We deliver parcels and groceries in pedestrian streets that close to vans by mid-morning. We need an electric cargo robot on wheels that follows a walking courier or drives a mapped route alone, in rain, on cobbles and among shoppers. We build our own fleet. People must be able to stop the robot from outside, a touch on its ends must stop it, and every stop function needs two independent channels. Loads are strapped down, and a dead robot must be able to be pushed away.

Our workshop does welding, machining, joinery, sheet and tube work and electrical assembly. Regional suppliers offer castings, forgings, mouldings, laminates, extrusions, printing, springs, circuit boards and coating.

| Target | Value |
|---|---|
| Build rate | 25 a year |
| Payload | 300 kg |
| Load space | at least 850 litres |
| Loading sill | at most 850 mm high |
| Width, driving straight (gates) | at most 950 mm |
| Length | at most 1,700 mm |
| Height (arcades) | at most 2,000 mm |
| Empty mass (van tail lift) | at most 330 kg |
| Speed on the level | at least 6 km/h |
| Slope, laden | 12%, driving and parked |
| Paving step under one wheel, laden | 35 mm |
| Turning round | within a 3.5 m circle |
| Stop from top speed, laden, level | within 1.2 m |
| Running time | 4 h |
| Supply (our chargers) | 51.2 V, 2,600 W |
| Protection | IP54 |
| Cost, parts and labour | about €35,000 |

---

## What 600 kg in a shopping street asks

I budget 278 kg empty but size for 600 kg laden, so the mass may grow by 22 kg. On average each wheel then carries 600 × 9.81 / 4 = 1.47 kN.

On a 12% slope gravity takes 701 N and rolling, at 1.5%, another 88 N. With 496 mm tyres that is 789 × 0.248 / 4 = 49 N m a wheel.

The load sits high. With the centre of mass at 1.1 m and a wheelbase of 800 mm, the rear wheels lift at 9.81 × 0.4 / 1.1 = 3.6 m/s². Braking must stay well below that.

## Turning round in 3.5 m

| Choice | Option | Result |
|---|---|---|
| Steering | skid | 0.7 × 1.47 kN × 400/340 × 0.248 m = 300 N m a wheel; loses |
| | front axle only, 26° | sweeps 4.6 m; loses |
| | **both axles, opposite lock** | sweeps at most 3.1 m |
| Motors | inboard, with shafts | arm pivots are 154 mm apart, and each motor is 150 long; loses |
| | **on the uprights** | no shafts, but more unsprung mass |
| Load floor | between the wheels | about 530 mm wide at the 950 limit, and arms and battery want that space; loses |
| | **above the wheels** | full width, sill at 740 mm |
| Body | moulded shell | a large mould for 25 a year; loses on cost |
| | **sheet on edge profiles** | no tooling |

Nose and tail are alike, so most chassis pieces serve both ends.

## Corners that follow the paving

Each wheel hangs on two equal 200 mm wishbones. They swing 12.5° either side of level, which gives 87 mm of travel. Empty, 71 mm of it is upward. The load's centre lies 65 mm behind the middle, so a rear wheel sinks about 30 mm under full load at 29 N/mm. On the level about 41 mm remains for the 35 mm step. Climbing 12%, the high load adds 701 × 1.1 / 0.8 / 2 = 482 N to each rear wheel and takes another 17 mm, which leaves 24. Going down 12%, the front wheels keep about 33 mm. At a crawl that is enough: the frame tilts with the step, so the wheel's spring gives only 35 / 4 = 9 mm. At speed the frame lags behind, and on the slope the wheel can reach its bump stop.

The damper stands on the upper arm, 140 mm from its pivot. A laden rear wheel carries 1.59 kN, so a threefold bump bends the arm there with 3 × 1.59 kN × 60 mm = 286 N m. The slotted and drilled section has a modulus of 3,860 mm³, so it sees 74 MPa. Climbing 12%, it sees 97. Milled 6061-T6, 25 mm thick, yields at about 240, so it carries single bumps. Its fatigue life on cobbles must still be worked out from measured loads.

An anti-roll bar of 13 mm spring steel on each axle limits the lean of the tall box.

## Driving, steering and stopping

**Wheels.** A bought 500 W gear motor gives 60 N m, against the 49 needed, and 450°/s, or 1.95 m/s. Lifting a standing rear wheel up the 35 mm step takes 1.59 kN × 127 mm / (1 + 3 × 213/248) = 56 N m a wheel. The motors' reaction presses the rear wheels down and makes it 62, of 120 at peak. On the 12% slope it takes about 122, so more peak torque is needed there. The wheel's centre lies 55 mm outside the hub bearing, which therefore takes 87 N m of tilt at a laden rear wheel on the level, and 114 when climbing 12%. The rows of the double-row 3206 bear 36 mm apart, so the outer one then takes 2.07 × 73/36 = 4.2 kN, of about 10 static. A threefold bump there asks 12.6, so the hub needs a larger bearing before release.

**Steering.** I estimate 45 N m to turn a standing laden wheel. The linkage multiplies this by 1.35 on the inner wheel and 0.78 on the outer at full lock, so the servo must give 96 N m. It is rated at 120. The inner wheel turns 29.5° and the outer 23.3°.

Without a brake on the servos, nothing would hold the wheels on course among shoppers if power failed on the move. So each has a spring brake of 1.5 N m behind its 100:1 gears. That holds 150 N m, against the 96 that turn standing laden wheels. Driver 2 keeps the brakes open from the drives' own power, so they close when it fails. Leads cross 7 mm above the servo, so the brake sits inside the motor's housing. This leaves a rotor of 43 × 41 mm, which gives its 1.2 N m with the same torque for its volume as the wheel motors.

A quarter turn of a hexagon socket in the housing's side opens the brake by hand, so that a dead robot can still be steered. A 400 mm driver reaches it from the flank, between damper and bulkhead and over the tyre; the driver and its clip behind the front door aren't in the model yet. At each start the servo pushes against its closed brake with 100 N m, and if the brake gives or was left open, the robot doesn't drive.

**Stopping.** The motors brake with at most 90 N m a wheel: 4 × 90 / 0.248 / 600 = 2.4 m/s², below the 3.6 at which it tips. From 1.95 m/s that takes 0.79 m, plus 0.2 m for 0.1 s of response. Spring brakes of 3 N m behind 30:1 gears hold 360 N m in all, against 174 on the slope. A hand release on each lets people push a dead robot. If the motors slow the robot too little, a motion monitor closes these brakes and cuts the drives' power. They too give 90 N m a wheel, so alone they keep to 1.2 m if they bite within (1.2 − 0.79) / 1.95 = 0.21 s.

Hollow rubber edges on two bars at each end, two low scanners, a stop button on each door and a radio receiver all reach the safety controller on two channels. The edges give 15 mm after they trip, enough on the level only from 0.1 m/s: 10 mm of response and 2 of braking. The scanners must slow the robot to that before a touch; to be tested. Two 3D lidars, cameras and eight ultrasonic sensors serve navigation.

## A tall box that weighs little

The panels come to about 5.8 m². In 2 mm steel they would weigh 60 kg more than in aluminium and push the 278 kg budget past 330. So 5052 sheet is bonded to 40 mm edge profiles and die-cast corners. The roof laps over the profiles and sheds rain.

Between partition ribs, door stiffeners and roof bows there is 1,125 × 786 × 1,093 mm, about 960 litres. Six M10 bolts hold the box. Each passes through a steel sleeve in the 12 mm plywood floor, so it clamps no wood, and carries a lashing ring. A strap may pull 2.5 kN there; in a stop the whole load pushes with 300 × 2.4 = 720 N.

## Power, plugs and leads

2,600 W at 51.2 V is 51 A. The drives' share passes an 80 A fuse and two contactors in series. The 50 Ah lithium iron phosphate pack holds 2,560 Wh, or 640 W on average over 4 h. It lies low between the axles, under the sealed electronics enclosure.

All the enclosure's plugs sit on its two ends, behind the side covers. Keys and shell sizes keep each kind of circuit out of the others' sockets. Each motor cable hangs in a loop for lock and bump. Leads to the doors hang in a slack belly beside the hinge.

## How 25 a year are made

Nothing here needs a die of its own. Laser cutting, folding and sawing save the cost of tooling.

| Pieces | Material | Process, and what it asks |
|---|---|---|
| Frame tubes | S235 | sawn or bent, then welded |
| Bulkheads, damper lugs | S355, 5 mm | laser; pivot holes drilled in line after welding |
| Cheeks, shelves, tray | S235 | laser, some folded |
| Wishbones, uprights | 6061-T6 | milled from plate, bored and drilled from several sides |
| Hubs | 42CrMo4 | turned, broached |
| Cranks | 42CrMo4 | laser, broached, slit for a pinch bolt |
| Steering arms | S355 | laser; flat, so one piece serves both hands |
| Pivot bushes | acetal | turned |
| Springs, roll bars | spring steel | coiled; bent and hardened |
| Covers, noses, panels, doors | 5052, 2 mm | laser, folded or rolled |
| Edge profiles, stiffeners | 6063-T6 | sawn |
| Floor | plywood | routed |
| Camera pods, rod guides | PA12 | nylon powder printing |

Gear motors, servos, dampers, wheels, ball joints, battery, sensors, latch and hinges are bought.

## Building and servicing

Weld, coat and nut the frame. Fit servos, cranks and roll bars. Build each corner on the bench and slide it between its bulkheads; picked shims take up the weld's scatter. Slide in enclosure and battery from the flank and plug them up. Fit noses, bars, pans and wheels. Bolt on the bonded box, then hang the doors and bond the roof.

Fuses are changed with a side cover off. Displays are reached through the front door and cargo through the rear one.

## Check against the brief

| Target | Verdict |
|---|---|
| 25 a year | no dies needed; not shown until the workshop's hours for each robot are added up |
| 300 kg | drives met by calculation, wishbones for single bumps; hub bearing too small for a threefold bump on the slope; whole robot to be tested |
| 850 litres | met, about 960 |
| Sill 850 mm | met, 740 |
| Width 950 mm | met, 824 over the marker lamps |
| Length 1,700 mm | met, 1,494 over the rubber edges |
| Height 2,000 mm | met, 1,811 over the antenna |
| 330 kg | met at the 278 budget; an estimate of the finished pieces is nearer 295 |
| 6 km/h | met, 7.0 |
| 12% slope | met, 49 of 60 N m; parked, 174 of 360 |
| 35 mm step | met on the level, 41 left at the rear wheels and 62 of 120 N m; on the full slope it asks about 122 N m, so more peak torque is needed; it takes 9 of the 24 left at a crawl, but can reach the bump stop at speed, so stiffer springs or a speed limit are needed too; to be tested there |
| 3.5 m circle | met by geometry, 3.1 |
| Stop in 1.2 m | 0.99 calculated; to be tested |
| 4 h | 640 W available on average; to be tested |
| 51.2 V, 2,600 W | voltage met; the pack's continuous 51 A to be tested |
| IP54 | to be tested |
| Two-channel stops | inputs met in the layout; behind them the motors' quick stop is one channel, and the wheel brakes with the contactors are the other; whether the brakes take over within 0.21 s is to be tested |
| €35,000 | not costed; served by sheet and sawn profile, like ends and bought drives; parts and labour must be priced before release |

I accept some weak spots. At full lock the tyres reach about 950 mm across, so the robot must enter a 950 mm gate straight. The gear motors add unsprung mass. The steering angles are a compromise, so the tyres scrub a little in the tightest turn. A dead robot is steered by pushing at its tyres, against the servo's gears; whether one person can do that with a full load is to be tested. Standing, two linked wheels ask 2 × 45 / 0.248 = 363 N at one tyre, plus the gears' drag, so this stays open until a steering lever is worked out.

No robot may go out among people before the wheel brakes have stopped it in time with the quick stop switched off, and the servo brakes have held it on course with the power cut.

design.py (build123d, millimetres) builds the pieces and their assembly, and ends with product, the parts list, where each made piece names the folder of its shop programs. Its other words: bodies: what moves as one, the first standing still; joins: how the copies of a body hold; joints: a tree, each at 0 in the pose drawn; stops: copies that meet at the end of a range; loops: pins that close a linkage; couples: gears, screws, belts and cables; rolls: how it runs on the floor; springs: their two ends; cables: drawn only; order: each copy with the way it comes from, and how far; show: about six seconds of the product at work; along: threaded on before the wire is fixed; carries: the load of its use; yearly: how many are made in a year; spec: the ratings, loads, sizes and flows of such a product; drives: what moves each axis; tools: tool points with their payload. Part 1 of 6:

FILE: design.py
"""Cargo droid with four driven, steered and sprung wheels. It faces -y; nose and tail are alike."""

from functools import cache
from math import acos, atan2, cos, degrees, dist, hypot, radians, sin, tan

from build123d import *


# Running gear
WIDTH, HEIGHT = 800, 1800
WHEELBASE, TRACK = 800, 680
TYRE_D, TYRE_W, RIM_D, RIM_W = 496, 100, 356, 70  # 100/70-14 on a rim 14 x 2.75
SPOKES, TREAD_BLOCKS = 6, 24
AXLE_Y, WHEEL_Z = -WHEELBASE / 2, TYRE_D / 2
KINGPIN_X, BALL_RISE = 275, 125  # ball joints above and below the wheel's centre
ARM_L, ARM_T, ARM_DROOP, ARM_SWING = 200, 25, 8, 12.5  # arms hang 8 degrees when empty and swing 12.5 about level
ARM_HALF, ARM_EYE_W, ARM_EYE_R, ARM_TIP_R = 72.5, 24, 14, 21
ARM_DAMPER_X, ARM_BOSS_HALF, ARM_SLOT_HALF = 140, 32, 12.1
ARM_RUN, ARM_DROP = ARM_L * cos(radians(ARM_DROOP)), ARM_L * sin(radians(ARM_DROOP))
PIVOT_X = KINGPIN_X - ARM_RUN
PIVOT_ZS = (WHEEL_Z - BALL_RISE + ARM_DROP, WHEEL_Z + BALL_RISE + ARM_DROP)
BUSH_D, BUSH_PRESS, BUSH_BORE, BUSH_FLANGE_D, BUSH_FLANGE_T, SLEEVE_D = 20, 0.1, 16.25, 24, 2.35, 16  # the bore closes by the press
JOINT_D, JOINT_BALL_D, JOINT_COLLAR_D, JOINT_COLLAR_T, JOINT_STUD_L = 30, 22, 35, 2.5, 28  # load-carrying ball joint with an M12 stud
JOINT_SEAT_D, CIRCLIP_D, CIRCLIP_BORE, CIRCLIP_T = JOINT_D - 0.04, 36, 28.6, 1.5
SLEEVE_L, SHIM_T = 150, 1  # a shim at each end, picked from 0.5 to 1.5, takes up the welded fork's scatter
UPRIGHT_T, UPRIGHT_HALF, UPRIGHT_TOP, UPRIGHT_FOOT, KINGPIN_INSET = 45, 50, 85, 95, 20
UPRIGHT_LIP_D, UPRIGHT_LIP_T, KINGPIN_THREAD = 55, 3, 30
BEARING_BORE, BEARING_D, BEARING_W = 30, 62, 23.8  # double-row angular-contact bearing 3206
BEARING_Z = UPRIGHT_T - UPRIGHT_LIP_T - BEARING_W
BEARING_SEAT_D = BEARING_D - 0.02  # N7; shoulder and spacer hold the ring along its axis
BOLT_CIRCLE, SPIGOT_L, MOTOR_SINK, MOTOR_SINK_D = 100, 5, 13, 15  # wheel bolts and motor screws lie on one circle
HUB_END, HUB_FACE, HUB_FLANGE_D, HUB_FLANGE_T, HUB_PILOT_D, HUB_PILOT_L = 8, 64, 128, 12, 56, 8
HUB_THREAD_L, HUB_RELIEF_W, HUB_NUT_T, RIM_DISC_T = 9, 3, 9, 15
SPLINE_CORE, SPLINE_D, SPLINE_W = 16, 20, 4  # ISO 14 spline 6 x 16 x 20
DRIVE_RATIO, DRIVE_D, REDUCER_L, STATOR_L, BRAKE_L, DRIVE_L = 30, 110, 58, 48, 25, 150
RELEASE_Z, RELEASE_L, RELEASE_BOSS_H, RELEASE_PIN_D, RELEASE_DOG = -118.5, 45, 6, 8, 3  # the brake's hand release
DAMPER_L, DAMPER_LEAN, DAMPER_D, DAMPER_PITCH, DAMPER_EYE_W = 240, 12, 36, 1.5, 24
LUG_GAP = 2 * (ARM_SLOT_HALF + SHIM_T)  # a picked shim on each welded lug gives the damper's upper eye the play of its lower one
SEAT_Z, SEAT_D, COLLAR_T, BUMP_TOP = 37, 68, 10, 57  # along the damper from its lower eye
LOCK_RING_D, LOCK_RING_T, SPANNER_HOLE_D, SPANNER_HOLE_L = 55, 8, 5, 5  # collar and lock ring take pin spanners DIN 1810 B
SPRING_WIRE, SPRING_D, SPRING_COILS, SPRING_FITTED, SPRING_FREE = 9.5, 66, 7.5, 162, 177  # 61 N/mm; it still presses with 290 N at the rebound stop
ROLL_BAR_D, ROLL_BAR_HALF, ROLL_ARM_L, ROLL_BEND_R, ROLL_FLAT_L = 13, 192, 120, 30, 26
ROLL_BAR_Z, ROLL_ARM_DIP, ROLL_TWIST, LINK_SPACER_L = 510, 9, 30, 15
ROLL_CLAMP_T, SADDLE_W, SADDLE_T, SADDLE_PITCH = 13.5, 26, 3, 60  # split bush under a steel saddle
BAR_COLLAR_D, BAR_COLLAR_W, BAR_COLLAR_SLIT, BAR_COLLAR_PITCH, BAR_COLLAR_SEAT = 30, 11, 1, 21, 3.5

# Steering
STEER_ARM_T, STEER_ARM_L, STEER_ARM_INSET, STEER_SCREW_Y = 10, 145, 25, 30  # the inner wheel turns further; arm and rod stay 40 degrees apart
CRANK_T, CRANK_HUB_R, CRANK_TIP_R, CRANK_SWING = 20, 22, 15, 26
CRANK_TAIL, CRANK_SLIT, PINCH_Y = 30, 2, -19
ROD_END_L, ROD_EYE_D, ROD_EYE_W, ROD_BALL_D, ROD_BALL_W = 43, 28, 10.5, 19, 14  # ISO 12240-4 rod end M10, series K
ROD_SPACER_L, ROD_ENGAGE, ROD_THREAD_L = 6, 16, 28  # a spacer on each side lets the eye tilt 13 degrees
TIE_OUTER_Z = WHEEL_Z + UPRIGHT_TOP - ROD_SPACER_L - ROD_BALL_W / 2
TIE_INNER_X, TIE_INNER_Z = 27, TIE_OUTER_Z + ARM_DROP
TIE_RUN = KINGPIN_X - STEER_ARM_INSET - TIE_INNER_X
TIE_L, TIE_DROOP = hypot(TIE_RUN, ARM_DROP), degrees(atan2(ARM_DROP, TIE_RUN))
TIE_ROD_L, TIE_ROD_D = round(TIE_L) - 2 * (ROD_END_L - ROD_ENGAGE), 14
CRANK_TOP = TIE_INNER_Z - ROD_BALL_W / 2 - ROD_SPACER_L
SERVO_RATIO, SERVO_Z, SERVO_D, SERVO_PILOT_D, SERVO_CIRCLE = 100, 353, 90, 50, 70
SERVO_GEAR_L, SERVO_MOTOR_L, SERVO_SOCKET_Z = 95, 85, 518

# Frame
SHEET, BEND_R = 2, 2
PLATE_T, CHEEK_T, BAR_T = 5, 3, 6
TUBE, TUBE_WALL, TUBE_R, DECK_TUBE_H = 30, 2, 4, 60
DECK_HALF_W, DECK_HALF_L, DECK_R, DECK_Z = 360, 683, 128, 673
DRAIN_D, DRAIN_Y = 6, -100  # the deck hoop drains between the wheels
RAIL_X, RAIL_Z = 115, DECK_Z - DECK_TUBE_H
RAIL_GAP = 2 * RAIL_X - TUBE
SILL_Z, POST_Y, OUTRIGGER_YS = 125, 195, (-480, 0, 480)
BULKHEAD_GAP, BULKHEAD_HALF, WINDOW_HALF = SLEEVE_L + 2 * SHIM_T, 105, 62  # the lower window's edges stop the crank
SILL_L = WHEELBASE - BULKHEAD_GAP - 2 * PLATE_T
CHEEK_Y = AXLE_Y - BULKHEAD_GAP / 2 - PLATE_T
CHEEK_X, CHEEK_SLOT_Y, CHEEK_GROMMET, GROMMET_D = RAIL_GAP / 2 + CHEEK_T, -525, (-563, 545), 16
BOX_BOLT_X, DOWEL_X, DOWEL_D, DOWEL_SLOT = 305, 190, 10, 6
BOX_NUT_D, BOX_NUT_SEAT_D, BOX_NUT_L, BOX_NUT_THREAD = 19.8, 20, DECK_TUBE_H + 3, 25
PAN_SCREW_YS, TIE_SCREW_Y, PAN_HALF = (60, 280), 50, 128
BAY_HALF, BAY_FLANGE_HALF, BAY_FLANGE_H, BAY_SCREW_Y, BAY_SCREW_DROP = 305, 100, 28, 82, 17
TRAY_HALF, TRAY_LIP, SHELF_Z, SHELF_HALF, SHELF_END, SHELF_NOTCH_HALF = 120, 35, 415, 150, 260, 64
SHELF_T, SHELF_BEND_R = 3, 3  # the shelf hangs on four short welds
TRAY_Z = SILL_Z + TUBE + SHEET
RIVET_NUT = {6: (9, 14), 8: (11, 17)}  # outside diameter and length by thread

# Band, noses and bars
BAND_Z, BAND_H, BAND_SCREW_Z = 600, 74, 638
BAND_SCREW_XS, BAND_SCREW_ANGLE = (-135, 0, 135), 50
BAND_SCREW_YS, FLANK_SONAR_Y, FLANK_SONAR_D, FLANK_SONAR_L = (-60, -440), -250, 20, 40
NOSE_Y, NOSE_Z, NOSE_TOP, NOSE_HALF, NOSE_FLAT_HALF, WING_ANGLE, WING_R = -680, 262, 522, 335, 232, 30, 20
WING_EDGE = ((0, 350), (6, 350), (36, 405, 80), (92, 460, 80))  # along the wing from its bend, and height
NOSE_FLANGE_HALF, NOSE_SCREW_X, NOSE_TOP_SCREW_Y, NOSE_LOW_SCREW_Y = 98, 70, -608, -659
SONAR_X, SONAR_Z, SONAR_D = 145, 436, 56
LIDAR_W, LIDAR_H, LIDAR_Z = 64, 76, 410
LIDAR_L, LIDAR_SCREW_Y, SENSOR_SCREW_X = 94, -604, 20
SCANNER_W, SCANNER_BODY_H, SCANNER_H, SCANNER_LEAD_Y, HEAD_HOLE_D = 56, 52, 84, -598, 10  # it scans 196 above the road
SKID_T, SKID_R, SKID_GAP, SKID_LIP, SKID_SCREWS = 4, 8, 3, 21, ((-640, 285), (-560, 224))  # the scanner's guard
LIGHT_L, LIGHT_H, LIGHT_T, LIGHT_Z, LIGHT_SCREW_X = 226, 18, 14, 488, 122
LIGHT_CAP_XS, LIGHT_CAP_H, LIGHT_FOOT_T = (-18, -6, 10), 24, 5
UPPER_BAR_D, UPPER_BAR_Y, UPPER_BAR_Z, UPPER_BAR_HALF, UPPER_BAR_R, UPPER_BAR_ANGLE, UPPER_BAR_LEG = 55, -702, 548, 235, 100, 60, 80
UPPER_TUBE_D, UPPER_BAR_WALL, TAB_H, TAB_SCREW_YS, PAD_T = 40, 4, 32, (-650, -605), 4  # the tube inside the bar's safety edge
LOWER_BAR_L, LOWER_BAR_H, LOWER_BAR_T, LOWER_BAR_Z, BAR_CAP_T = 490, 50, 20, 296, 12
CUSHION, CUSHION_WALL, BAR_LEAD_HOLE_D = 25, 3, 16  # each bar's hollow rubber trips in 4 of its 19 of stroke
LOWER_BAR_SCREW_X, PAN_LIP_Y, PAN_KNEE_YS = 180, -704, (-630, -488)

# Box
BOX_L, BOX_Z = 1300, 680
BOX_H, BOX_MID = HEIGHT - BOX_Z, (HEIGHT + BOX_Z) / 2
EDGE, EDGE_R = 40, 8
EDGE_WALL, LIP_W, LIP_DEPTH, LIP_T, PANEL_GAP = 1.6, 20, 7, 2, 2
CORNER = EDGE + LIP_W
FLOOR_T, PARTITION_Y, PARTITION_FLANGE, PARTITION_HOLE_D, GROMMET_SQUEEZE = 12, -540, 30, 24, 0.5
LOOM_HOLE, LOOM_HOLE_D, BOX_LEADS = (60, -565), 40, ((10, -7), (6, 9))  # the plugs pass the hole; diameter and offset of its two leads
FLOOR_SLEEVE_D, FLOOR_HOLE_D, EDGING_T = 30, 32, 1
LASH_W, LASH_T, LASH_HEEL, LASH_BOSS_H, LASH_RING_D, LASH_WIRE = 50, 6, 18, 14, 40, 8
RIB_D, RIB_ZS, GUARD_D = 40, (790, 1060, 1330, 1600), 30
ROOF_INSET, ROOF_BOW_YS = 15, (-528, -148, 232)
DUCT_W, DUCT_H, DUCT_YS = 40, 30, (-505, 560)
MARKER_Z, BUFFER_Z = 1690, 765
ANTENNA_Y = -560
DOOR_DEPTH, DOOR_GAP = 3, 3  # of the door's inner face below the edge profiles
DOOR_OPEN, KNUCKLE_D, LEAF_T, KNUCKLES = 110, 6, 1.5, 15
HINGE_X = EDGE - WIDTH / 2 + 4
HINGE_RIVET_YS, FIXED_RIVET_X, DOOR_RIVET_X = (-480, -400, -200, 0, 200, 400, 440, 480), 7.5, 28  # closer beside the stay
DOOR_LEFT, DOOR_RIGHT, DOOR_HALF_H = HINGE_X + 3.5, WIDTH / 2 - EDGE - DOOR_GAP, BOX_H / 2 - EDGE - DOOR_GAP
STIFFENER, STIFFENER_WALL, STIFFENER_R, STIFFENER_X, STIFFENER_Y = 20, 1.5, 2, 280, 480
SEAL_W, SEAL_T, SEAL_INSET, TAPE_W, TAPE_T = 9, 5.5, 2, 5, 1.5
HINGE_L = 2 * (DOOR_HALF_H - SEAL_INSET - SEAL_W)
STAY_L, STAY_W, STAY_T, STAY_PIVOT, STAY_DEPTH = 380, 20, 3, 170, 68  # the pivot is measured from the hinge
STAY_SLEEVE_D, STAY_HOLE_D, STAY_EDGE = 10, 10.5, 13
FRICTION_D, FRICTION_T, WAVE_GAP = 20, 1, 0.8
STAY_SLEEVE_L = WAVE_GAP + 2 * FRICTION_T + STAY_T
STAY_BRACKET_W, STAY_RIVET_D, STAY_RIVET_XS, TRACK_RIVETS, TRACK_PITCH = 100, 5, (-36, -12, 12, 36), 4, 100
BEZEL_W, BEZEL_H, BEZEL_T, BEZEL_R, WINDOW_W, WINDOW_H, WINDOW_R = 228, 430, 12, 10, 182, 384, 14
EYE_X, EYE_Z, EYE_W, EYE_H, EYE_R, NAME_Z = 153, 1494, 146, 236, 24, 992
BEZEL_LAP, BEZEL_SCREW_X, BEZEL_SCREW_Y, BEZEL_THREAD = 2, 105, 190, 8
DISPLAY_W, DISPLAY_H, DISPLAY_T, VESA = 162, 275, 18, 75  # 11.6 inch display, VESA 75
LAMP_D, LAMP_Z, SPY_Z = 92, 1186, 1252
POD_W, POD_H, POD_T, POD_X, POD_Z = 52, 130, 20, 315, 1538
LEAD_HOLE_D, POD_SCREW_Y, REAR_POD_Z, KEYPAD_Z, KEYPAD_RECESS, LATCH_Z, LATCH_THROW = 8, 45, 1660, 1380, 3, 1200, 14
LATCH_X, LATCH_HALF, LATCH_H, LATCH_DEPTH, LATCH_EAR, LATCH_STUD_X, KEY_D, KEY_Y = 310, 19, 100, 30, 22, 10, 19, 28
BOLT_HALF, BOLT_T, BOLT_BEVEL = 9, 18, (12, 16)  # the bevel is 2 longer than the bolt's hold on the striker
STRIKER_L, STRIKER_W, STRIKER_T, STRIKER_PITCH, STRIKER_SCREW_DEPTH = 64, 27, 3, 44, 26
HANDLE_X, HANDLE_Z, HANDLE_L, HANDLE_D, HANDLE_R, HANDLE_LEG = 308, 988, 150, 12, 24, 12
STOP_Z, LOCK_Z, LOCK_D, PANEL_HOLE = 864, 810, 40, 22
STRIP_Z, STRIP_H, STRIP_T, REFLECTOR_L, REFLECTOR_XS = 790, 50, 0.5, 150, (-123, 192)
LOCK_DEPTH, LOCK_SQUARE, LOCK_FLATS, CAM_L, CAM_W, CAM_T, CAM_RAMP_L, CAM_RAMP_ANGLE = 16, 8, 20, 46, 20, 4, 27, 5
LEVER_L, LEVER_T, SHOULDER_D, SHOULDER_L = 26, 3, 6, 4  # the lock's lever swings 45 degrees either side of level
LOCK_ROD_D, LOCK_ROD_R, LOCK_ROD_FLAT, JOGGLE_Z, JOGGLE_ANGLE, ROD_RAMP_L, ROD_RAMP_ANGLE = 8, 16, 24, 1630, 30, 16, 15
GUIDE_Z, GUIDE_L, GUIDE_T, GUIDE_BORE, GUIDE_XS, GUIDE_STUDS = 1685, 30, 10, 8.5, (-24, 9), ((-16, 8), (-16, -8))

# Electrics
BATTERY, BATTERY_SCREW = (520, 230, 220), (200, 70)
CASE_HALF_X, CASE_HALF_Y, CASE_H, CASE_FLANGE, CASE_PLATE_T, CASE_RIM_T = 250, 150, 160, 20, 6, 6
MOUNT, MOUNT_H, GASKET_T = (200, 132), 15, 2
CASE_Z = SHELF_Z + MOUNT_H
LID_SCREW_PITCH, LID_SPACER_D = 110, 7
ISOLATOR_Y, ISOLATOR_Z, ISOLATOR_D, ISOLATOR_H, CHARGE_BARREL_L = 45, 550, 56, 48, 40
FUSE_BOX_Y, FUSE_BOX_L, CASE_BARREL_D, CASE_BARREL_FLATS = -35, 30, 32, 30
WALL_BARREL_D, WALL_FLATS, WALL_BARREL_L, WALL_SOCKET_H, SOCKET_FLANGE_D = 20, 18, 12, 17, 28
PLUG_SEAT, PLUG_RING_L, PLUG_L, ELBOW_AT, ELBOW_L, INSERT_L, SHELL_WALL, KEYWAYS = 5, 18, 45, 28, 30, 10, 1.5, (2.5, 1.5)
# The connectors' thread (M23, M17, M12) and the angle of their second key: no plug enters another circuit's socket
CODINGS = {"motor": (23, 60), "resistor": (23, 110), "loom": (23, 160), "box": (23, 200), "plus": (23, 250), "minus": (23, 300), "servo": (17, 180), "network": (12, 90), "data": (12, 180)}
# The sockets lie in the enclosure's two ends, right behind the side covers, with 20 or more of finger room round each ring.
# Seen from their own end of the droid: kind, side, distance toward that end, and height
MOTOR_PLUG_Y, MOTOR_PLUG_Z, CORNER_PLUG_Y, LOWER_ROW_Z, UPPER_ROW_Z, MIDDLE_PITCH, MIDDLE_ROW_Z = 122, 457, 108, 507, 553, 52, 484
END_SOCKETS = {
    "motor 1": ("motor", 1, MOTOR_PLUG_Y, MOTOR_PLUG_Z),
    "nose": ("loom", 1, CORNER_PLUG_Y, LOWER_ROW_Z),
    "lidar": ("network", 1, CORNER_PLUG_Y, UPPER_ROW_Z),
    "motor 2": ("motor", -1, MOTOR_PLUG_Y, MOTOR_PLUG_Z),
    "resistor": ("resistor", -1, CORNER_PLUG_Y, LOWER_ROW_Z),
    "servo": ("servo", -1, CORNER_PLUG_Y, UPPER_ROW_Z),
}
MIDDLE_ROWS = {"front": ("box", "network", "vent"), "rear": ("minus", "data", "plus")}
WALL_SOCKETS = {name: END_SOCKETS | {kind: (kind, -1, (1 - k) * MIDDLE_PITCH, MIDDLE_ROW_Z) for k, kind in enumerate(row)} for name, row in MIDDLE_ROWS.items()}
RESISTOR, RESISTOR_PITCH, RESISTOR_Y, RESISTOR_Z = (240, 60, 30), 256, -585, 382
BOARD_L, BOARD_W, BOARD_R, BOARD_T, BOARD_HOLE, STANDOFF_D, STANDOFF_L = 100, 70, 3, 1.6, (45, 30), 4.2, 12
BOARD_PLUGS = {"supply": (-36, 0), "outputs": (0, 27), "inputs": (0, -27)}
CASE_BOARD, BOX_BOARD = (-135, 105), (-20, 1000)
# Units on the mounting plate: length, width and height, then x, y and turn of each copy
UNITS = {
    "Motor driver": ((123, 83, 25), [(5, -92, 0), (5, 0, 0), (5, 92, 0)]),
    "Computer": ((110, 110, 60), [(-135, -72, 90)]),
    "Safety controller": ((100, 45, 70), [(-135, 20, 0)]),
    "Motion monitor": ((100, 23, 70), [(-135, 56, 0)]),
    "Tilt sensor": ((44, 34, 22), [(150, -121, 0)]),
    "Input module": ((70, 24, 24), [(226, 58, 90)]),
    "Converter 24 V": ((80, 40, 32), [(-220, -58, 90)]),
    "Converter 12 V": ((80, 40, 32), [(-220, 58, 90)]),
    "Ethernet switch": ((100, 30, 35), [(98, -75, 90)]),
    "Bus bar": ((100, 16, 22), [(200, 58, 90)]),
    "Contactor": ((50, 50, 56), [(140, -45, 90), (140, 45, 90)]),
    "Brake chopper": ((80, 50, 35), [(205, -60, 90)]),
    "Precharge unit": ((50, 24, 20), [(152, 108, 0)]),
    "Loom terminal": ((100, 28, 22), [(98, 75, 90)]),
}
ROUTER_SIZE, RECEIVER_SIZE, EAR, EAR_T, SOCKET_H = (110, 90, 40), (80, 50, 30), 12, 3, 6
HUB_SIZE, HUB_PORTS, SWITCH_PORTS, HUB_PITCH, HUB_TRUNK_X, NOSE_HUB_Y = (168, 56, 22), 8, 10, 14, 68, -530  # M12 ports in two staggered rows
# Units on the partition: size, x and height above ground
BOX_UNITS = {"Box switch": (HUB_SIZE, -170, 900), "Sensor hub": (HUB_SIZE, 30, 900), "Router": (ROUTER_SIZE, 210, 900), "Stop receiver": (RECEIVER_SIZE, 210, 1000)}

PITCH = {3: 0.5, 4: 0.7, 5: 0.8, 6: 1, 8: 1.25, 10: 1.5, 12: 1.75}
CLEAR = {3: 3.4, 4: 4.5, 5: 5.5, 6: 6.6, 8: 9, 10: 11, 12: 13}
CLOSE = {5: 5.1, 6: 6.2, 8: 8.2}
PLAY, LEAD_IN, WASHER_T = 0.05, 0.5, 1.6
UP = (Align.CENTER, Align.CENTER, Align.MIN)
DOWN = (Align.CENTER, Align.CENTER, Align.MAX)
SIDES = (1, -1)


def polar(length, angle):
    return length * cos(radians(angle)), length * sin(radians(angle))


def facing(point, z, x=None):
    """A place whose z axis points along z."""
    return Location(Plane(point, x_dir=x, z_dir=z))


def four(x, y):
    return [(sx * x, sy * y) for sx in SIDES for sy in SIDES]


def ring(d, count, start=0):
    return [polar(d / 2, start + 360 * k / count) for k in range(count)]


def both_sides(half):
    """An outline that is symmetric about its second axis, from one half."""
    return [*half, *((-x, *rest) for x, *rest in reversed(half))]


def outline(points, plane=Plane.XY):
    """A closed outline; a third number rounds that corner."""
    corners = [p[:2] for p in points]
    if sum(a[0] * b[1] - a[1] * b[0] for a, b in zip(corners, corners[1:] + corners[:1])) < 0:
        corners.reverse()
    with BuildSketch(plane) as sketch:
        Polygon(*corners, align=None)
        for x, y, radius in (p for p in points if len(p) == 3):
            fillet(sketch.vertices().sort_by_distance((x, y, 0))[0], radius)
    return sketch.sketch


def lathe(points, mode=Mode.ADD):
    """Revolves an outline of radii and heights about z."""
    revolve(outline(points, Plane.XZ), Axis.Z, mode=mode)


def disc(d, z0, z1, mode=Mode.ADD):
    with Locations((0, 0, z0)):
        Cylinder(d / 2, z1 - z0, align=UP, mode=mode)


def block(x0, x1, y0, y1, z0, z1, mode=Mode.ADD):
    with Locations(((x0 + x1) / 2, (y0 + y1) / 2, (z0 + z1) / 2)):
        Box(abs(x1 - x0), abs(y1 - y0), abs(z1 - z0), mode=mode)


def holes(d, places):
    with Locations(*places):
        Hole(d / 2)


def bores(d, depth, places):
    """Holes that go depth into the face at each place."""
    with Locations(*places):
        Hole(d / 2, depth)


def flatted_holes(d, flats, places):
    """Holes with two flats in the sheet at each place, which keep a threaded barrel from turning."""
    with BuildPart() as tool:
        Cylinder(d / 2, 4 * SHEET)
        Box(flats, d, 4 * SHEET, mode=Mode.INTERSECT)
    with Locations(*places):
        add(tool.part, mode=Mode.SUBTRACT)


def barrel_flats(d, flats, length):
    """Two flats along a barrel that points from z = 0 to -z."""
    for side in SIDES:
        block(side * flats / 2, side * d, -d, d, -length, 0, Mode.SUBTRACT)


def lead_ins(d, places):
    """Chamfers the mouth of a bore in the face at each place."""
    with Locations(*places):
        Cone(d / 2, d / 2 + LEAD_IN, LEAD_IN, align=DOWN, mode=Mode.SUBTRACT)


def tap_drill_depth(d, length):
    return length + 2 * PITCH[d]


def tapped(d, length, places):
    """Blind tapped holes, each with its run of core hole and the drill's point."""
    core, depth = (d - PITCH[d]) / 2, tap_drill_depth(d, length)
    with BuildPart() as tool:
        lathe([(0, 0), (d / 2, 0), (d / 2, -length), (core, -length), (core, -depth), (0, -depth - core / tan(radians(59)))])
    with Locations(*places):
        add(tool.part, mode=Mode.SUBTRACT)


def lever(a, ra, b, rb):
    """Two rounds joined by their tangents."""
    along, spread = degrees(atan2(b[1] - a[1], b[0] - a[0])), degrees(acos((ra - rb) / dist(a, b)))
    touch = [Vector(*centre) + Vector(*polar(r, along + way * spread)) for centre, r, way in ((a, ra, -1), (b, rb, -1), (b, rb, 1), (a, ra, 1))]
    with BuildSketch() as sketch:
        with BuildLine():
            Line(touch[0], touch[1])
            ThreePointArc(touch[1], Vector(*b) + Vector(*polar(rb, along)), touch[2])
            Line(touch[2], touch[3])
            ThreePointArc(touch[3], Vector(*a) - Vector(*polar(ra, along)), touch[0])
        make_face()
    return sketch.sketch


def folded(path, plane, radius=BEND_R, t=SHEET):
    """The section of a bent sheet: path is one face, and the metal lies to its left."""
    points = [Vector(*p) for p in path]
    left = [Vector(0, 0, 1).cross(b - a).normalized() for a, b in zip(points, points[1:])]
    near, far = [path[0]], [tuple(points[0] + left[0] * t)[:2]]
    for point, a, b in zip(points[1:], left, left[1:]):
        inward = a.cross(b).Z > 0
        near.append((point.X, point.Y, radius + t * inward))
        far.append((*tuple(point + (a + b) * (t / (1 + a.dot(b))))[:2], radius + t * (not inward)))
    return outline([*near, path[-1], tuple(points[-1] + left[-1] * t)[:2], *reversed(far)], plane)


def tube_section(w, h, wall=TUBE_WALL, r=TUBE_R, plane=Plane.XY):
    with BuildSketch(plane) as sketch:
        RectangleRounded(w, h, r)
        RectangleRounded(w - 2 * wall, h - 2 * wall, r - wall, mode=Mode.SUBTRACT)
    return sketch.sketch


def spline(z0, z1, play=0.0, mode=Mode.ADD):
    with BuildSketch(Plane.XY.offset(z0)) as sketch:
        Circle(SPLINE_CORE / 2 - play)
        for angle in (0, 60, 120):
            Rectangle(SPLINE_D - 2 * play, SPLINE_W - 2 * play, rotation=angle)
    extrude(sketch.sketch, z1 - z0, mode=mode)


def damper_eyes(droop=ARM_DROOP):
    """x and z of the damper's lower and upper eye, with the arms hanging by droop."""
    foot = [Vector(PIVOT_X, PIVOT_ZS[1]) + Vector(*polar(ARM_DAMPER_X, -angle)) for angle in (droop, ARM_DROOP)]
    return tuple(foot[0])[:2], tuple(foot[1] + Vector(*polar(DAMPER_L, 90 + DAMPER_LEAN)))[:2]


DAMPER_FOOT, DAMPER_HEAD = damper_eyes()
BUMP_STROKE, REBOUND_STROKE = DAMPER_L - dist(*damper_eyes(-ARM_SWING)), dist(*damper_eyes(ARM_SWING)) - DAMPER_L


# Standard parts


@cache
def make_cap_screw(d, length):
    head = {4: 7, 5: 8.5, 6: 10, 8: 13, 10: 16, 12: 18}[d]
    with BuildPart() as screw:
        lathe([(0, -length), (d / 2, -length), (d / 2, 0), (head / 2, 0), (head / 2, 0.9 * d), (head / 2 - 0.1 * d, d), (0, d)])
        with BuildSketch(Plane.XY.offset(d)):
            RegularPolygon(0.4 * d, 6, major_radius=False)
        extrude(amount=-0.55 * d, mode=Mode.SUBTRACT)
    return screw.part


@cache
def make_button_screw(d, length):
    head, high = {3: 5.7, 4: 7.6, 5: 9.5, 6: 10.5, 8: 14, 10: 17.5}[d], 0.55 * d
    with BuildPart() as screw:
        with BuildSketch(Plane.XZ):
            with BuildLine():
                Polyline((0.22 * head, high), (0, high), (0, -length), (d / 2, -length), (d / 2, 0), (head / 2, 0), (head / 2, 0.15 * high))
                RadiusArc((head / 2, 0.15 * high), (0.22 * head, high), -0.7 * head)
            make_face()
        revolve()
        with BuildSketch(Plane.XY.offset(high)):
            RegularPolygon(0.19 * head, 6, major_radius=False)
        extrude(amount=-0.6 * high, mode=Mode.SUBTRACT)
    return screw.part


def hexagon(flats, z0, z1):
    with BuildSketch(Plane.XY.offset(z0)) as sketch:
        RegularPolygon(flats / 2, 6, major_radius=False)
    extrude(sketch.sketch, z1 - z0)


@cache
def make_wheel_bolt():
    with BuildPart() as bolt:
        hexagon(16, 0, 6.4)
        disc(10, -25, 0)
    return bolt.part


@cache
def make_nyloc(d):
    flats, high, top = {5: (8, 4.7, 6.2), 6: (10, 5.2, 7), 8: (13, 6.8, 9.2), 10: (16, 8.4, 11.4)}[d]
    with BuildPart() as nut:
        hexagon(flats, 0, high)
        lathe([(0, high), (0.47 * flats, high), (0.4 * flats, top), (0, top)])
        Hole(d / 2)
    return nut.part


@cache
def make_thin_nut(d, flats, high):
    with BuildPart() as nut:
        hexagon(flats, 0, high)
        Hole(d / 2)
    return nut.part


@cache
def make_ring(outer, bore, high):
    """Washers, ring nuts, pads and plain spacers."""
    with BuildPart() as washer:
        disc(outer, 0, high)
        Hole(bore / 2)
    return washer.part


@cache
def make_rivet_nut(d):
    """Flush head at z = 0."""
    outer, length = RIVET_NUT[d]
    with BuildPart() as nut:
        disc(outer, -length, 0)
        Hole(d / 2)
    return nut.part


@cache
def make_clinch_nut():
    with BuildPart() as nut:
        disc(7.9, 0, 2)
        disc(5.4, -0.9, 0)
        Hole(2)
    return nut.part


@cache
def make_rivet(d, grip):
    head = [(0, 0.6 * d), (0.53 * d, 0.43 * d), (0.87 * d, 0), (d / 2, 0)]
    with BuildPart() as rivet:
        lathe([*head, *((r, -grip - z) for r, z in reversed(head))])
    return rivet.part


@cache
def make_pod_screw():
    with BuildPart() as screw:
        lathe([(0, -9.5), (1.45, -9.5), (1.45, 0), (2.8, 0), (2.8, 1), (1.6, 2.4), (0, 2.4)])
    return screw.part


def make_clinch_stud(length):
    """Its head is pressed flush into the sheet at z = 0."""
    with BuildPart() as stud:
        disc(5, 0, length)
    return stud.part


def make_shoulder_screw():
    """The shoulder stands on z = 0, and the M5 thread points to -z."""
    with BuildPart() as screw:
        disc(5, -10, 0)
        disc(SHOULDER_D, 0, SHOULDER_L)
        disc(10, SHOULDER_L, SHOULDER_L + 4.5)
        with BuildSketch(Plane.XY.offset(SHOULDER_L + 4.5)):
            RegularPolygon(1.5, 6, major_radius=False)
        extrude(amount=-2.5, mode=Mode.SUBTRACT)
    return screw.part


def make_dowel():
    with BuildPart() as dowel:
        disc(DOWEL_D, 0, 70)
        chamfer(dowel.edges().filter_by(GeomType.CIRCLE), 1)
    return dowel.part


def make_panel_unit(head_d, head_h, edge, barrel_d, barrel_l, lens_d=0):
    """A sealed unit for a round panel hole: its head stands on z = 0 and its barrel points to -z."""
    with BuildPart() as unit:
        lathe([(0, -barrel_l), (barrel_d / 2, -barrel_l), (barrel_d / 2, 0), (head_d / 2, 0), (head_d / 2, head_h, edge), (0, head_h)])
        if lens_d:
            bores(lens_d, 1, [(0, 0, head_h)])
    return unit.part


def eared_case(length, width, high):
    """A unit's case, with a fixing ear at each end."""
    with BuildPart() as case:
        Box(length, width, high, align=UP)
        fillet(case.edges().filter_by(Axis.Z), min(width / 4, 6))
        Box(length + 2 * EAR, min(width / 2, 30) + 4, EAR_T, align=UP)
        holes(CLEAR[4], [(side * (length + EAR) / 2, 0) for side in SIDES])
    return case.part


def make_eared_unit(length, width, high):
    """A cased unit with a row of plug sockets on top."""
    with BuildPart() as unit:
        add(eared_case(length, width, high))
        with Locations((0, 0, high)):
            Box(0.7 * length, min(width / 2, 14), SOCKET_H, align=UP)
    return unit.part


def keyed_core(kind, play=0.0):
    """The section of a connector's insert, with its main keyway and the narrower one that codes it."""
    d, angle = CODINGS[kind]
    with BuildSketch() as sketch:
        Circle(d / 2 - SHELL_WALL - play)
        for turn, wide in zip((0, angle), KEYWAYS):
            with PolarLocations(d / 2 - SHELL_WALL, 1, turn):
                Rectangle(2 * (SHELL_WALL + play), wide + 2 * play, mode=Mode.SUBTRACT)
    return sketch.sketch


def socket_shell(kind):
    """The part of a round socket that stands on its wall."""
    # Its contacts are left out
    with BuildPart() as shell:
        disc(SOCKET_FLANGE_D, 0, 3)
        disc(CODINGS[kind][0], 3, WALL_SOCKET_H)
        extrude(Pos(0, 0, WALL_SOCKET_H) * keyed_core(kind), -INSERT_L, mode=Mode.SUBTRACT)
    return shell.part


PORTS = [((k - (SWITCH_PORTS - 1) / 2) * HUB_PITCH, SIDES[k % 2] * HUB_PITCH) for k in range(SWITCH_PORTS)]
HUB_TRUNK = Pos(HUB_TRUNK_X, 0, HUB_SIZE[2])


def make_port_box(count):
    """A sealed box with M12 ports, 28 apart at the least."""
    with BuildPart() as unit:
        add(eared_case(*HUB_SIZE))
        with Locations(*PORTS[:count]):
            disc(12, HUB_SIZE[2], HUB_SIZE[2] + SOCKET_H)
    return unit.part


def make_sensor_hub():
    """Each signal pin of its ports has a pole of its own in the M23 trunk socket."""
    with BuildPart() as hub:
        add(make_port_box(HUB_PORTS))
        add(HUB_TRUNK * socket_shell("loom"))
    return hub.part


# Frame

BAND_SCREWS = [
    *(facing((x, -DECK_HALF_L, 0), (0, -1, 0)) for x in BAND_SCREW_XS),
    *(Pos(side * (DECK_HALF_W - DECK_R), DECK_R - DECK_HALF_L) * Rot(0, 0, side * BAND_SCREW_ANGLE) * facing((0, -DECK_R, 0), (0, -1, 0)) for side in SIDES),
    *(facing((side * DECK_HALF_W, y, 0), (side, 0, 0)) for side in SIDES for y in BAND_SCREW_YS),
]
FLANK_SONARS = [facing((side * DECK_HALF_W, FLANK_SONAR_Y, 0), (side, 0, 0)) for side in SIDES]
HOOP_Z = RAIL_Z + DECK_TUBE_H / 2
HOOP_X, HOOP_Y, HOOP_R = DECK_HALF_W - TUBE / 2, DECK_HALF_L - TUBE / 2, DECK_R - TUBE / 2
HOOP_HOLES = Pos(0, 0, BAND_SCREW_Z - HOOP_Z)
HOOP_DRAINS = [facing((side * HOOP_X, DRAIN_Y, -DECK_TUBE_H / 2), (0, 0, -1)) for side in SIDES]


def make_deck_hoop():
    with BuildPart() as hoop:
        with BuildLine() as path:
            FilletPolyline((HOOP_X, 0), (HOOP_X, -HOOP_Y), (-HOOP_X, -HOOP_Y), (-HOOP_X, 0), radius=HOOP_R)
        sweep(tube_section(TUBE, DECK_TUBE_H, plane=Plane.XZ.shift_origin((HOOP_X, 0, 0))), path.line)
        bores(RIVET_NUT[6][0], TUBE / 2, [HOOP_HOLES * at for at in BAND_SCREWS])
        bores(FLANK_SONAR_D + 1, TUBE + 1, [HOOP_HOLES * at for at in FLANK_SONARS])
        bores(DRAIN_D, TUBE / 2, HOOP_DRAINS)
    return hoop.part


RAIL_L = 2 * (DECK_HALF_L - TUBE)
POST_L = RAIL_Z - SILL_Z - TUBE
OUTRIGGER_MID = RAIL_X + (TUBE + RAIL_GAP) / 2
SILL_HOLES = [facing((0, -TUBE / 2, side * y), (0, -1, 0)) for side in SIDES for y in PAN_SCREW_YS]
TIE_HOLES = [facing((0, -TUBE / 2, side * TIE_SCREW_Y), (0, -1, 0)) for side in SIDES]
POST_HOLES = [facing((0, -TUBE / 2, ROLL_BAR_Z - RAIL_Z + (POST_L + side * SADDLE_PITCH) / 2), (0, -1, 0)) for side in SIDES]
BOX_NUT_HOLE, DOWEL_HOLE = (facing((0, DECK_TUBE_H / 2, x - OUTRIGGER_MID), (0, 1, 0)) for x in (BOX_BOLT_X, DOWEL_X))
TIE_ACCESS_D = 14  # the driver reaches the crank's screw through it


def make_deck_rail():
    with BuildPart() as rail:
        extrude(tube_section(TUBE, DECK_TUBE_H), RAIL_L / 2, both=True)
    return rail.part


def make_outrigger():
    with BuildPart() as outrigger:
        extrude(tube_section(TUBE, DECK_TUBE_H), RAIL_GAP / 2, both=True)
        holes(BOX_NUT_SEAT_D, [BOX_NUT_HOLE])
        holes(DOWEL_D, [DOWEL_HOLE])
    return outrigger.part


BOX_NUT_PROFILE = [(BOX_NUT_D / 2 - 1, -BOX_NUT_L), (BOX_NUT_D / 2, 1 - BOX_NUT_L), (BOX_NUT_D / 2, 0)]


def make_box_nut():
    """A boss that is welded into both walls of an outrigger, flush on top."""
    with BuildPart() as nut:
        lathe([(0, -BOX_NUT_L), *BOX_NUT_PROFILE, (0, 0)])
        tapped(10, BOX_NUT_THREAD, [(0, 0)])
    return nut.part


def make_sill():
    with BuildPart() as sill:
        extrude(tube_section(TUBE, TUBE), SILL_L / 2, both=True)
        bores(RIVET_NUT[6][0], TUBE / 2, SILL_HOLES)
    return sill.part


def make_frame_post():
    with BuildPart() as post:
        extrude(tube_section(TUBE, TUBE), POST_L / 2, both=True)
        bores(RIVET_NUT[8][0], TUBE / 2, POST_HOLES)
    return post.part


def make_axle_tie():
    with BuildPart() as tie:
        extrude(tube_section(TUBE, TUBE), BULKHEAD_GAP / 2, both=True)
        bores(RIVET_NUT[6][0], TUBE / 2, TIE_HOLES)
        holes(TIE_ACCESS_D, [Rot(90, 0, 0)])
    return tie.part


PIVOT_HOLE_D = 10.2


def make_bulkhead():
    """Its second axis is the height above ground."""
    wide, tongue, sill_top = RAIL_X + TUBE / 2, RAIL_GAP / 2, SILL_Z + TUBE
    with BuildPart() as bulkhead:
        extrude(outline(both_sides([(wide, SILL_Z), (wide, sill_top + 4), (BULKHEAD_HALF, sill_top + 24, 10), (BULKHEAD_HALF, RAIL_Z - 50, 20), (wide - TUBE_R, RAIL_Z - 10), (wide - TUBE_R, RAIL_Z), (tongue, RAIL_Z), (tongue, DECK_Z - TUBE_R)])), PLATE_T)
        for low, high, radius in ((sill_top + 35, SERVO_Z - BAR_T - 5, 5), (PIVOT_ZS[1] + 35, RAIL_Z - 15, 25)):
            with BuildSketch(), Locations((0, (low + high) / 2)):
                RectangleRounded(2 * WINDOW_HALF, high - low, radius)
            extrude(amount=PLATE_T, mode=Mode.SUBTRACT)
        holes(PIVOT_HOLE_D, [(side * PIVOT_X, z) for side in SIDES for z in PIVOT_ZS])
    return bulkhead.part


RESISTOR_SCREWS = [(RESISTOR_Y, RESISTOR_Z + side * RESISTOR_PITCH / 2) for side in SIDES]


def make_cheek():
    """Its axes are the droid's y and z."""
    front, step, slit = NOSE_Y + SHEET + 1, TAB_SCREW_YS[1] + 25, UPPER_BAR_Z + UPPER_BAR_D / 2 - 2
    with BuildPart() as cheek:
        extrude(outline([(CHEEK_Y, SILL_Z + 4), (CHEEK_Y, RAIL_Z), (step + 20, RAIL_Z), (step, slit, 10), (front, slit, 5), (front, NOSE_Z + 4, 3), (PAN_KNEE_YS[0], NOSE_Z + 4), (PAN_KNEE_YS[1], SILL_Z + 4)]), CHEEK_T)
        with BuildSketch(), Locations((CHEEK_SLOT_Y, SONAR_Z)):
            SlotOverall(130, 50, rotation=90)
        extrude(amount=CHEEK_T, mode=Mode.SUBTRACT)
        holes(CLEAR[8], [(y, UPPER_BAR_Z) for y in TAB_SCREW_YS])
        holes(RIVET_NUT[6][0], RESISTOR_SCREWS)
        holes(RIVET_NUT[8][0], SKID_SCREWS)
        holes(GROMMET_D, [CHEEK_GROMMET])
    return cheek.part


def make_damper_lug():
    """The origin is the damper's eye."""
    root, eye = RAIL_X + TUBE / 2 - DAMPER_HEAD[0], 15
    low, high = RAIL_Z + TUBE_R - DAMPER_HEAD[1], DECK_Z - TUBE_R - DAMPER_HEAD[1]
    with BuildPart() as lug:
        extrude(outline([(root, low), (-eye / 2, -eye, 10), (eye, -eye, 12), (eye, eye, 20), (root + 8, high), (root, high)]), PLATE_T)
        Hole(PIVOT_HOLE_D / 2)
    return lug.part


def make_servo_shelf():
    with BuildPart() as shelf:
        Box(SERVO_D + 16, BULKHEAD_GAP, BAR_T, align=UP)
        Hole(SERVO_PILOT_D / 2 + 0.15)
        holes(CLEAR[8], ring(SERVO_CIRCLE, 4, 45))
    return shelf.part


def make_nose_bar():
    with BuildPart() as bar:
        Box(RAIL_GAP, TUBE, BAR_T, align=UP)
        holes(6, [(side * NOSE_SCREW_X, 0) for side in SIDES])
    return bar.part


def unit_screws(size, x, y, turn=0):
    return [(x + side * a, y + side * b) for side in SIDES for a, b in [polar((size[0] + EAR) / 2, turn)]]


NOSE_HUB_SCREWS = unit_screws(HUB_SIZE, 0, NOSE_HUB_Y - LIDAR_SCREW_Y)


def make_lidar_shelf():
    with BuildPart() as shelf:
        block(-RAIL_GAP / 2, RAIL_GAP / 2, -40, NOSE_HUB_Y - LIDAR_SCREW_Y + HUB_SIZE[1] / 2, 0, BAR_T)
        holes(CLEAR[4], [(side * SENSOR_SCREW_X, 0) for side in SIDES])
        holes(4, NOSE_HUB_SCREWS)
    return shelf.part


BAY_HOLES = [facing((sx * BAY_HALF, sy * BAY_SCREW_Y, -BAY_SCREW_DROP), (sx, 0, 0)) for sx in SIDES for sy in SIDES]
BAY_FLAT = BAY_HALF - BEND_R - SHEET


def bay_flanges(radius=BEND_R, t=SHEET):
    """The down-turned ends of tray and shelf, which take the side covers."""
    extrude(folded([(BAY_HALF, -BAY_FLANGE_H), (BAY_HALF, 0), (-BAY_HALF, 0), (-BAY_HALF, -BAY_FLANGE_H)], Plane.XZ, radius, t), BAY_FLANGE_HALF, both=True)
    bores(RIVET_NUT[6][0], t + 1, BAY_HOLES)


def make_battery_tray():
    with BuildPart() as tray:
        bay_flanges()
        extrude(folded([(-TRAY_HALF, TRAY_LIP), (-TRAY_HALF, -SHEET), (TRAY_HALF, -SHEET), (TRAY_HALF, TRAY_LIP)], Plane.YZ), BAY_FLAT, both=True)
        holes(CLEAR[8], four(*BATTERY_SCREW))
        holes(130, [(0, 0)])
    return tray.part


def make_case_shelf():
    """Each end is two tabs; the leads pass between and beside them."""
    wide, post = RAIL_X + TUBE / 2, POST_Y - TUBE / 2
    half = [(wide, -post), (wide + 30, -SHELF_HALF), (SHELF_END, -SHELF_HALF, 20), (SHELF_END, SHELF_HALF, 20), (wide + 30, SHELF_HALF), (wide, post)]
    with BuildPart() as shelf:
        bay_flanges(SHELF_BEND_R, SHELF_T)
        extrude(outline(both_sides(half)), -SHELF_T)
        with BuildSketch(), Locations(*((side * BAY_HALF, 0) for side in SIDES)):
            RectangleRounded(2 * (BAY_HALF - SHELF_END), 2 * SHELF_NOTCH_HALF, 10)
        extrude(amount=-BAY_FLANGE_H, mode=Mode.SUBTRACT)
        with BuildSketch():
            RectangleRounded(2 * wide, SHELF_HALF, 30)
        extrude(amount=-SHELF_T, mode=Mode.SUBTRACT)
        holes(CLEAR[8], four(*MOUNT))
    return shelf.part


# Suspension, hubs and wheels' inner shapes


def wishbone_outline():
    """The pivot is the y axis and the ball joint lies on x."""
    boss0, boss1, inner = ARM_DAMPER_X - 18, ARM_DAMPER_X + 16, ARM_HALF - ARM_EYE_W
    tip = (ARM_L + ARM_TIP_R, ARM_TIP_R - 1, ARM_TIP_R - 3)
    half = [(ARM_DAMPER_X + 22, ARM_SLOT_HALF, 8.5), (boss0 - 6, ARM_SLOT_HALF, 20), (ARM_EYE_R + 4, inner, 20), (-ARM_EYE_R, inner, 3), (-ARM_EYE_R, ARM_HALF, 3), (ARM_EYE_R + 8, ARM_HALF, 20), (boss0, ARM_BOSS_HALF, 20), (boss1, ARM_BOSS_HALF, 20), tip]
    return outline([*half, *((x, -y, r) for x, y, r in reversed(half))], Plane.XY.offset(-ARM_T / 2))


ARM_EYES = [facing((0, side * ARM_HALF, 0), (0, side, 0)) for side in SIDES]


def make_wishbone():
    with BuildPart() as arm:
        extrude(wishbone_outline(), ARM_T)
        holes(JOINT_SEAT_D, [(ARM_L, 0)])
        lead_ins(JOINT_SEAT_D, [facing((ARM_L, 0, -ARM_T / 2), (0, 0, -1))])
        holes(BUSH_D, ARM_EYES[:1])
        lead_ins(BUSH_D, ARM_EYES)
        holes(PIVOT_HOLE_D, [Pos(ARM_DAMPER_X, 0) * Rot(90, 0, 0)])
    return arm.part


BUSH_PROFILE = [(BUSH_FLANGE_D / 2, BUSH_FLANGE_T), (BUSH_FLANGE_D / 2, 0), ((BUSH_D + BUSH_PRESS) / 2, 0), ((BUSH_D + BUSH_PRESS) / 2, 1 - ARM_EYE_W), (BUSH_D / 2 - 0.5, -ARM_EYE_W)]


def bored(profile, bore):
    """A turned piece from its outer profile and its through bore."""
    with BuildPart() as piece:
        lathe([*profile, (bore / 2, profile[-1][1]), (bore / 2, profile[0][1])])
    return piece.part


def make_pivot_bush():
    return bored(BUSH_PROFILE, BUSH_BORE)


SLEEVE_WALL = 2.5  # the pivot bolt clamps the sleeve with 25 N m


def make_pivot_sleeve():
    with BuildPart() as sleeve:
        Cylinder(SLEEVE_D / 2, SLEEVE_L)
        chamfer(sleeve.edges().filter_by(GeomType.CIRCLE), LEAD_IN)
        Hole(SLEEVE_D / 2 - SLEEVE_WALL)
    return sleeve.part


def make_ball(d, width, bore):
    with BuildPart() as ball:
        Sphere(d / 2)
        Box(d + 1, d + 1, width, mode=Mode.INTERSECT)
        Hole(bore / 2)
    return ball.part

JOINT_FACE = UPRIGHT_FOOT - BALL_RISE


def make_joint_housing():
    """The origin is the ball's centre. The wheel's load pushes the ball into the closed end, and the collar against the wishbone."""
    # Its rubber boot is left out
    r, half, groove = JOINT_D / 2, ARM_T / 2, CIRCLIP_BORE / 2
    mouth, top = -half - JOINT_COLLAR_T, half + CIRCLIP_T + 2.5
    with BuildPart() as housing:
        lathe([(0, top), (r - 1, top), (r - 0.1, top - 1), (r - 0.1, half + CIRCLIP_T), (groove, half + CIRCLIP_T), (groove, half), (r, half), (r, -half), (JOINT_COLLAR_D / 2, -half), (JOINT_COLLAR_D / 2, mouth), (11, mouth), (9, -6), (0, -6)])
        Sphere(JOINT_BALL_D / 2 + PLAY, mode=Mode.SUBTRACT)
    return housing.part


def make_circlip():
    with BuildPart() as circlip:
        disc(CIRCLIP_D, 0, CIRCLIP_T)
        block(CIRCLIP_BORE / 2 - 1, CIRCLIP_D / 2 + 1.5, -5.5, 5.5, 0, CIRCLIP_T)
        Hole(CIRCLIP_BORE / 2)
        block(0, CIRCLIP_D, -1, 1, 0, CIRCLIP_T, Mode.SUBTRACT)
        holes(2, [(CIRCLIP_D / 2 - 1, side * 3.2) for side in SIDES])
    return circlip.part


def make_joint_stud():
    with BuildPart() as stud:
        Sphere(JOINT_BALL_D / 2)
        disc(12, JOINT_FACE - JOINT_STUD_L, 0)
        disc(26, JOINT_FACE, JOINT_FACE + 3)
        hexagon(19, JOINT_FACE + 3, JOINT_FACE + 10)
    return stud.part


ROD_SPACER_PROFILE = [(8, 0), (8, 1.5), (6.5, ROD_SPACER_L - 1), (6.5, ROD_SPACER_L)]
LINK_SPACER_PROFILE = [(10, 0), (10, 3), (6.5, LINK_SPACER_L - 2), (6.5, LINK_SPACER_L)]


def make_rod_spacer():
    return bored(ROD_SPACER_PROFILE, PIVOT_HOLE_D)


def make_link_spacer():
    return bored(LINK_SPACER_PROFILE, PIVOT_HOLE_D)


KINGPIN_HOLES = [facing((0, UPRIGHT_TOP, KINGPIN_INSET), (0, 1, 0)), facing((0, -UPRIGHT_FOOT, KINGPIN_INSET), (0, -1, 0))]
STEER_HOLES, STEER_THREAD = [facing((side * STEER_SCREW_Y, UPRIGHT_TOP, KINGPIN_INSET), (0, 1, 0)) for side in SIDES], 18
MOTOR_SCREWS, WHEEL_BOLTS = ring(BOLT_CIRCLE, 4, 45), ring(BOLT_CIRCLE, 4)


def upright_outline():
    return outline(both_sides([(20, -UPRIGHT_FOOT, 8), (UPRIGHT_HALF, -UPRIGHT_HALF, 20), (UPRIGHT_HALF, UPRIGHT_HALF, 20), (UPRIGHT_HALF - 5, UPRIGHT_TOP, 5)]))


def make_upright():
    """z is the wheel's axis, from the motor's face outward; y is up."""
    with BuildPart() as upright:
        extrude(upright_outline(), UPRIGHT_T)
        disc(BEARING_SEAT_D, 0, UPRIGHT_T - UPRIGHT_LIP_T, Mode.SUBTRACT)
        disc(BEARING_D, 0, BEARING_Z - 1, Mode.SUBTRACT)
        lead_ins(BEARING_D, [Rot(180, 0, 0)])
        Hole(UPRIGHT_LIP_D / 2)
        with Locations(*((x, y, UPRIGHT_T) for x, y in MOTOR_SCREWS)):
            CounterBoreHole(CLEAR[8] / 2, MOTOR_SINK_D / 2, MOTOR_SINK)
        tapped(12, KINGPIN_THREAD, KINGPIN_HOLES)
        tapped(8, STEER_THREAD, STEER_HOLES)
    return upright.part


def bearing_race(play):
    """Where the bearing's rings part: two tracks, with the balls drawn as ribs of the inner ring."""
    r, rib = (BEARING_BORE + BEARING_D) / 4 - 3 + play, 5
    return [(r, 0), *((r + high, z * BEARING_W + way * (2.5 + play)) for z in (0.28, 0.72) for high, way in ((0, -1), (rib, -1), (rib, 1), (0, 1))), (r, BEARING_W)]


def make_bearing_inner():
    return bored(bearing_race(0), BEARING_BORE)


def make_bearing_outer():
    with BuildPart() as outer:
        lathe([*bearing_race(PLAY), (BEARING_D / 2, BEARING_W), (BEARING_D / 2, 0)])
    return outer.part


RING_PROFILE = [(BEARING_D / 2 - 0.5, 0), (BEARING_D / 2 - 0.1, 0.4), (BEARING_D / 2 - 0.1, BEARING_Z - SPIGOT_L)]


def make_bearing_spacer():
    return bored(RING_PROFILE, UPRIGHT_LIP_D)


HUB_SEAT_R, HUB_RELIEF_R, HUB_SHOULDER_R = BEARING_BORE / 2 + 0.005, BEARING_BORE / 2 - 1.2, 19
HUB_RELIEF_Z, HUB_SHOULDER_Z, HUB_BACK = HUB_END + HUB_THREAD_L, BEARING_Z + BEARING_W, HUB_FACE - HUB_FLANGE_T
HUB_INBOARD = [(BEARING_BORE / 2 - 1, HUB_END), (BEARING_BORE / 2, HUB_END + 1), (BEARING_BORE / 2, HUB_RELIEF_Z), (HUB_SEAT_R, HUB_RELIEF_Z + HUB_RELIEF_W), (HUB_SEAT_R, HUB_SHOULDER_Z), (HUB_SHOULDER_R, HUB_SHOULDER_Z), (HUB_SHOULDER_R, UPRIGHT_T + 1), (HUB_SHOULDER_R + 6, HUB_BACK), (HUB_FLANGE_D / 2 - 1, HUB_BACK), (HUB_FLANGE_D / 2, HUB_BACK + 1)]
HUB_OUTBOARD = [(HUB_FLANGE_D / 2, HUB_FACE - 1), (HUB_FLANGE_D / 2 - 1, HUB_FACE), (HUB_PILOT_D / 2 - PLAY, HUB_FACE), (HUB_PILOT_D / 2 - PLAY, HUB_FACE + HUB_PILOT_L - 1), (HUB_PILOT_D / 2 - 1, HUB_FACE + HUB_PILOT_L)]
HUB_RECESS_D, HUB_RECESS_Z, HUB_ACCESS_D = 36, HUB_BACK + 2, 15  # the driver reaches the motor's screws through the flange
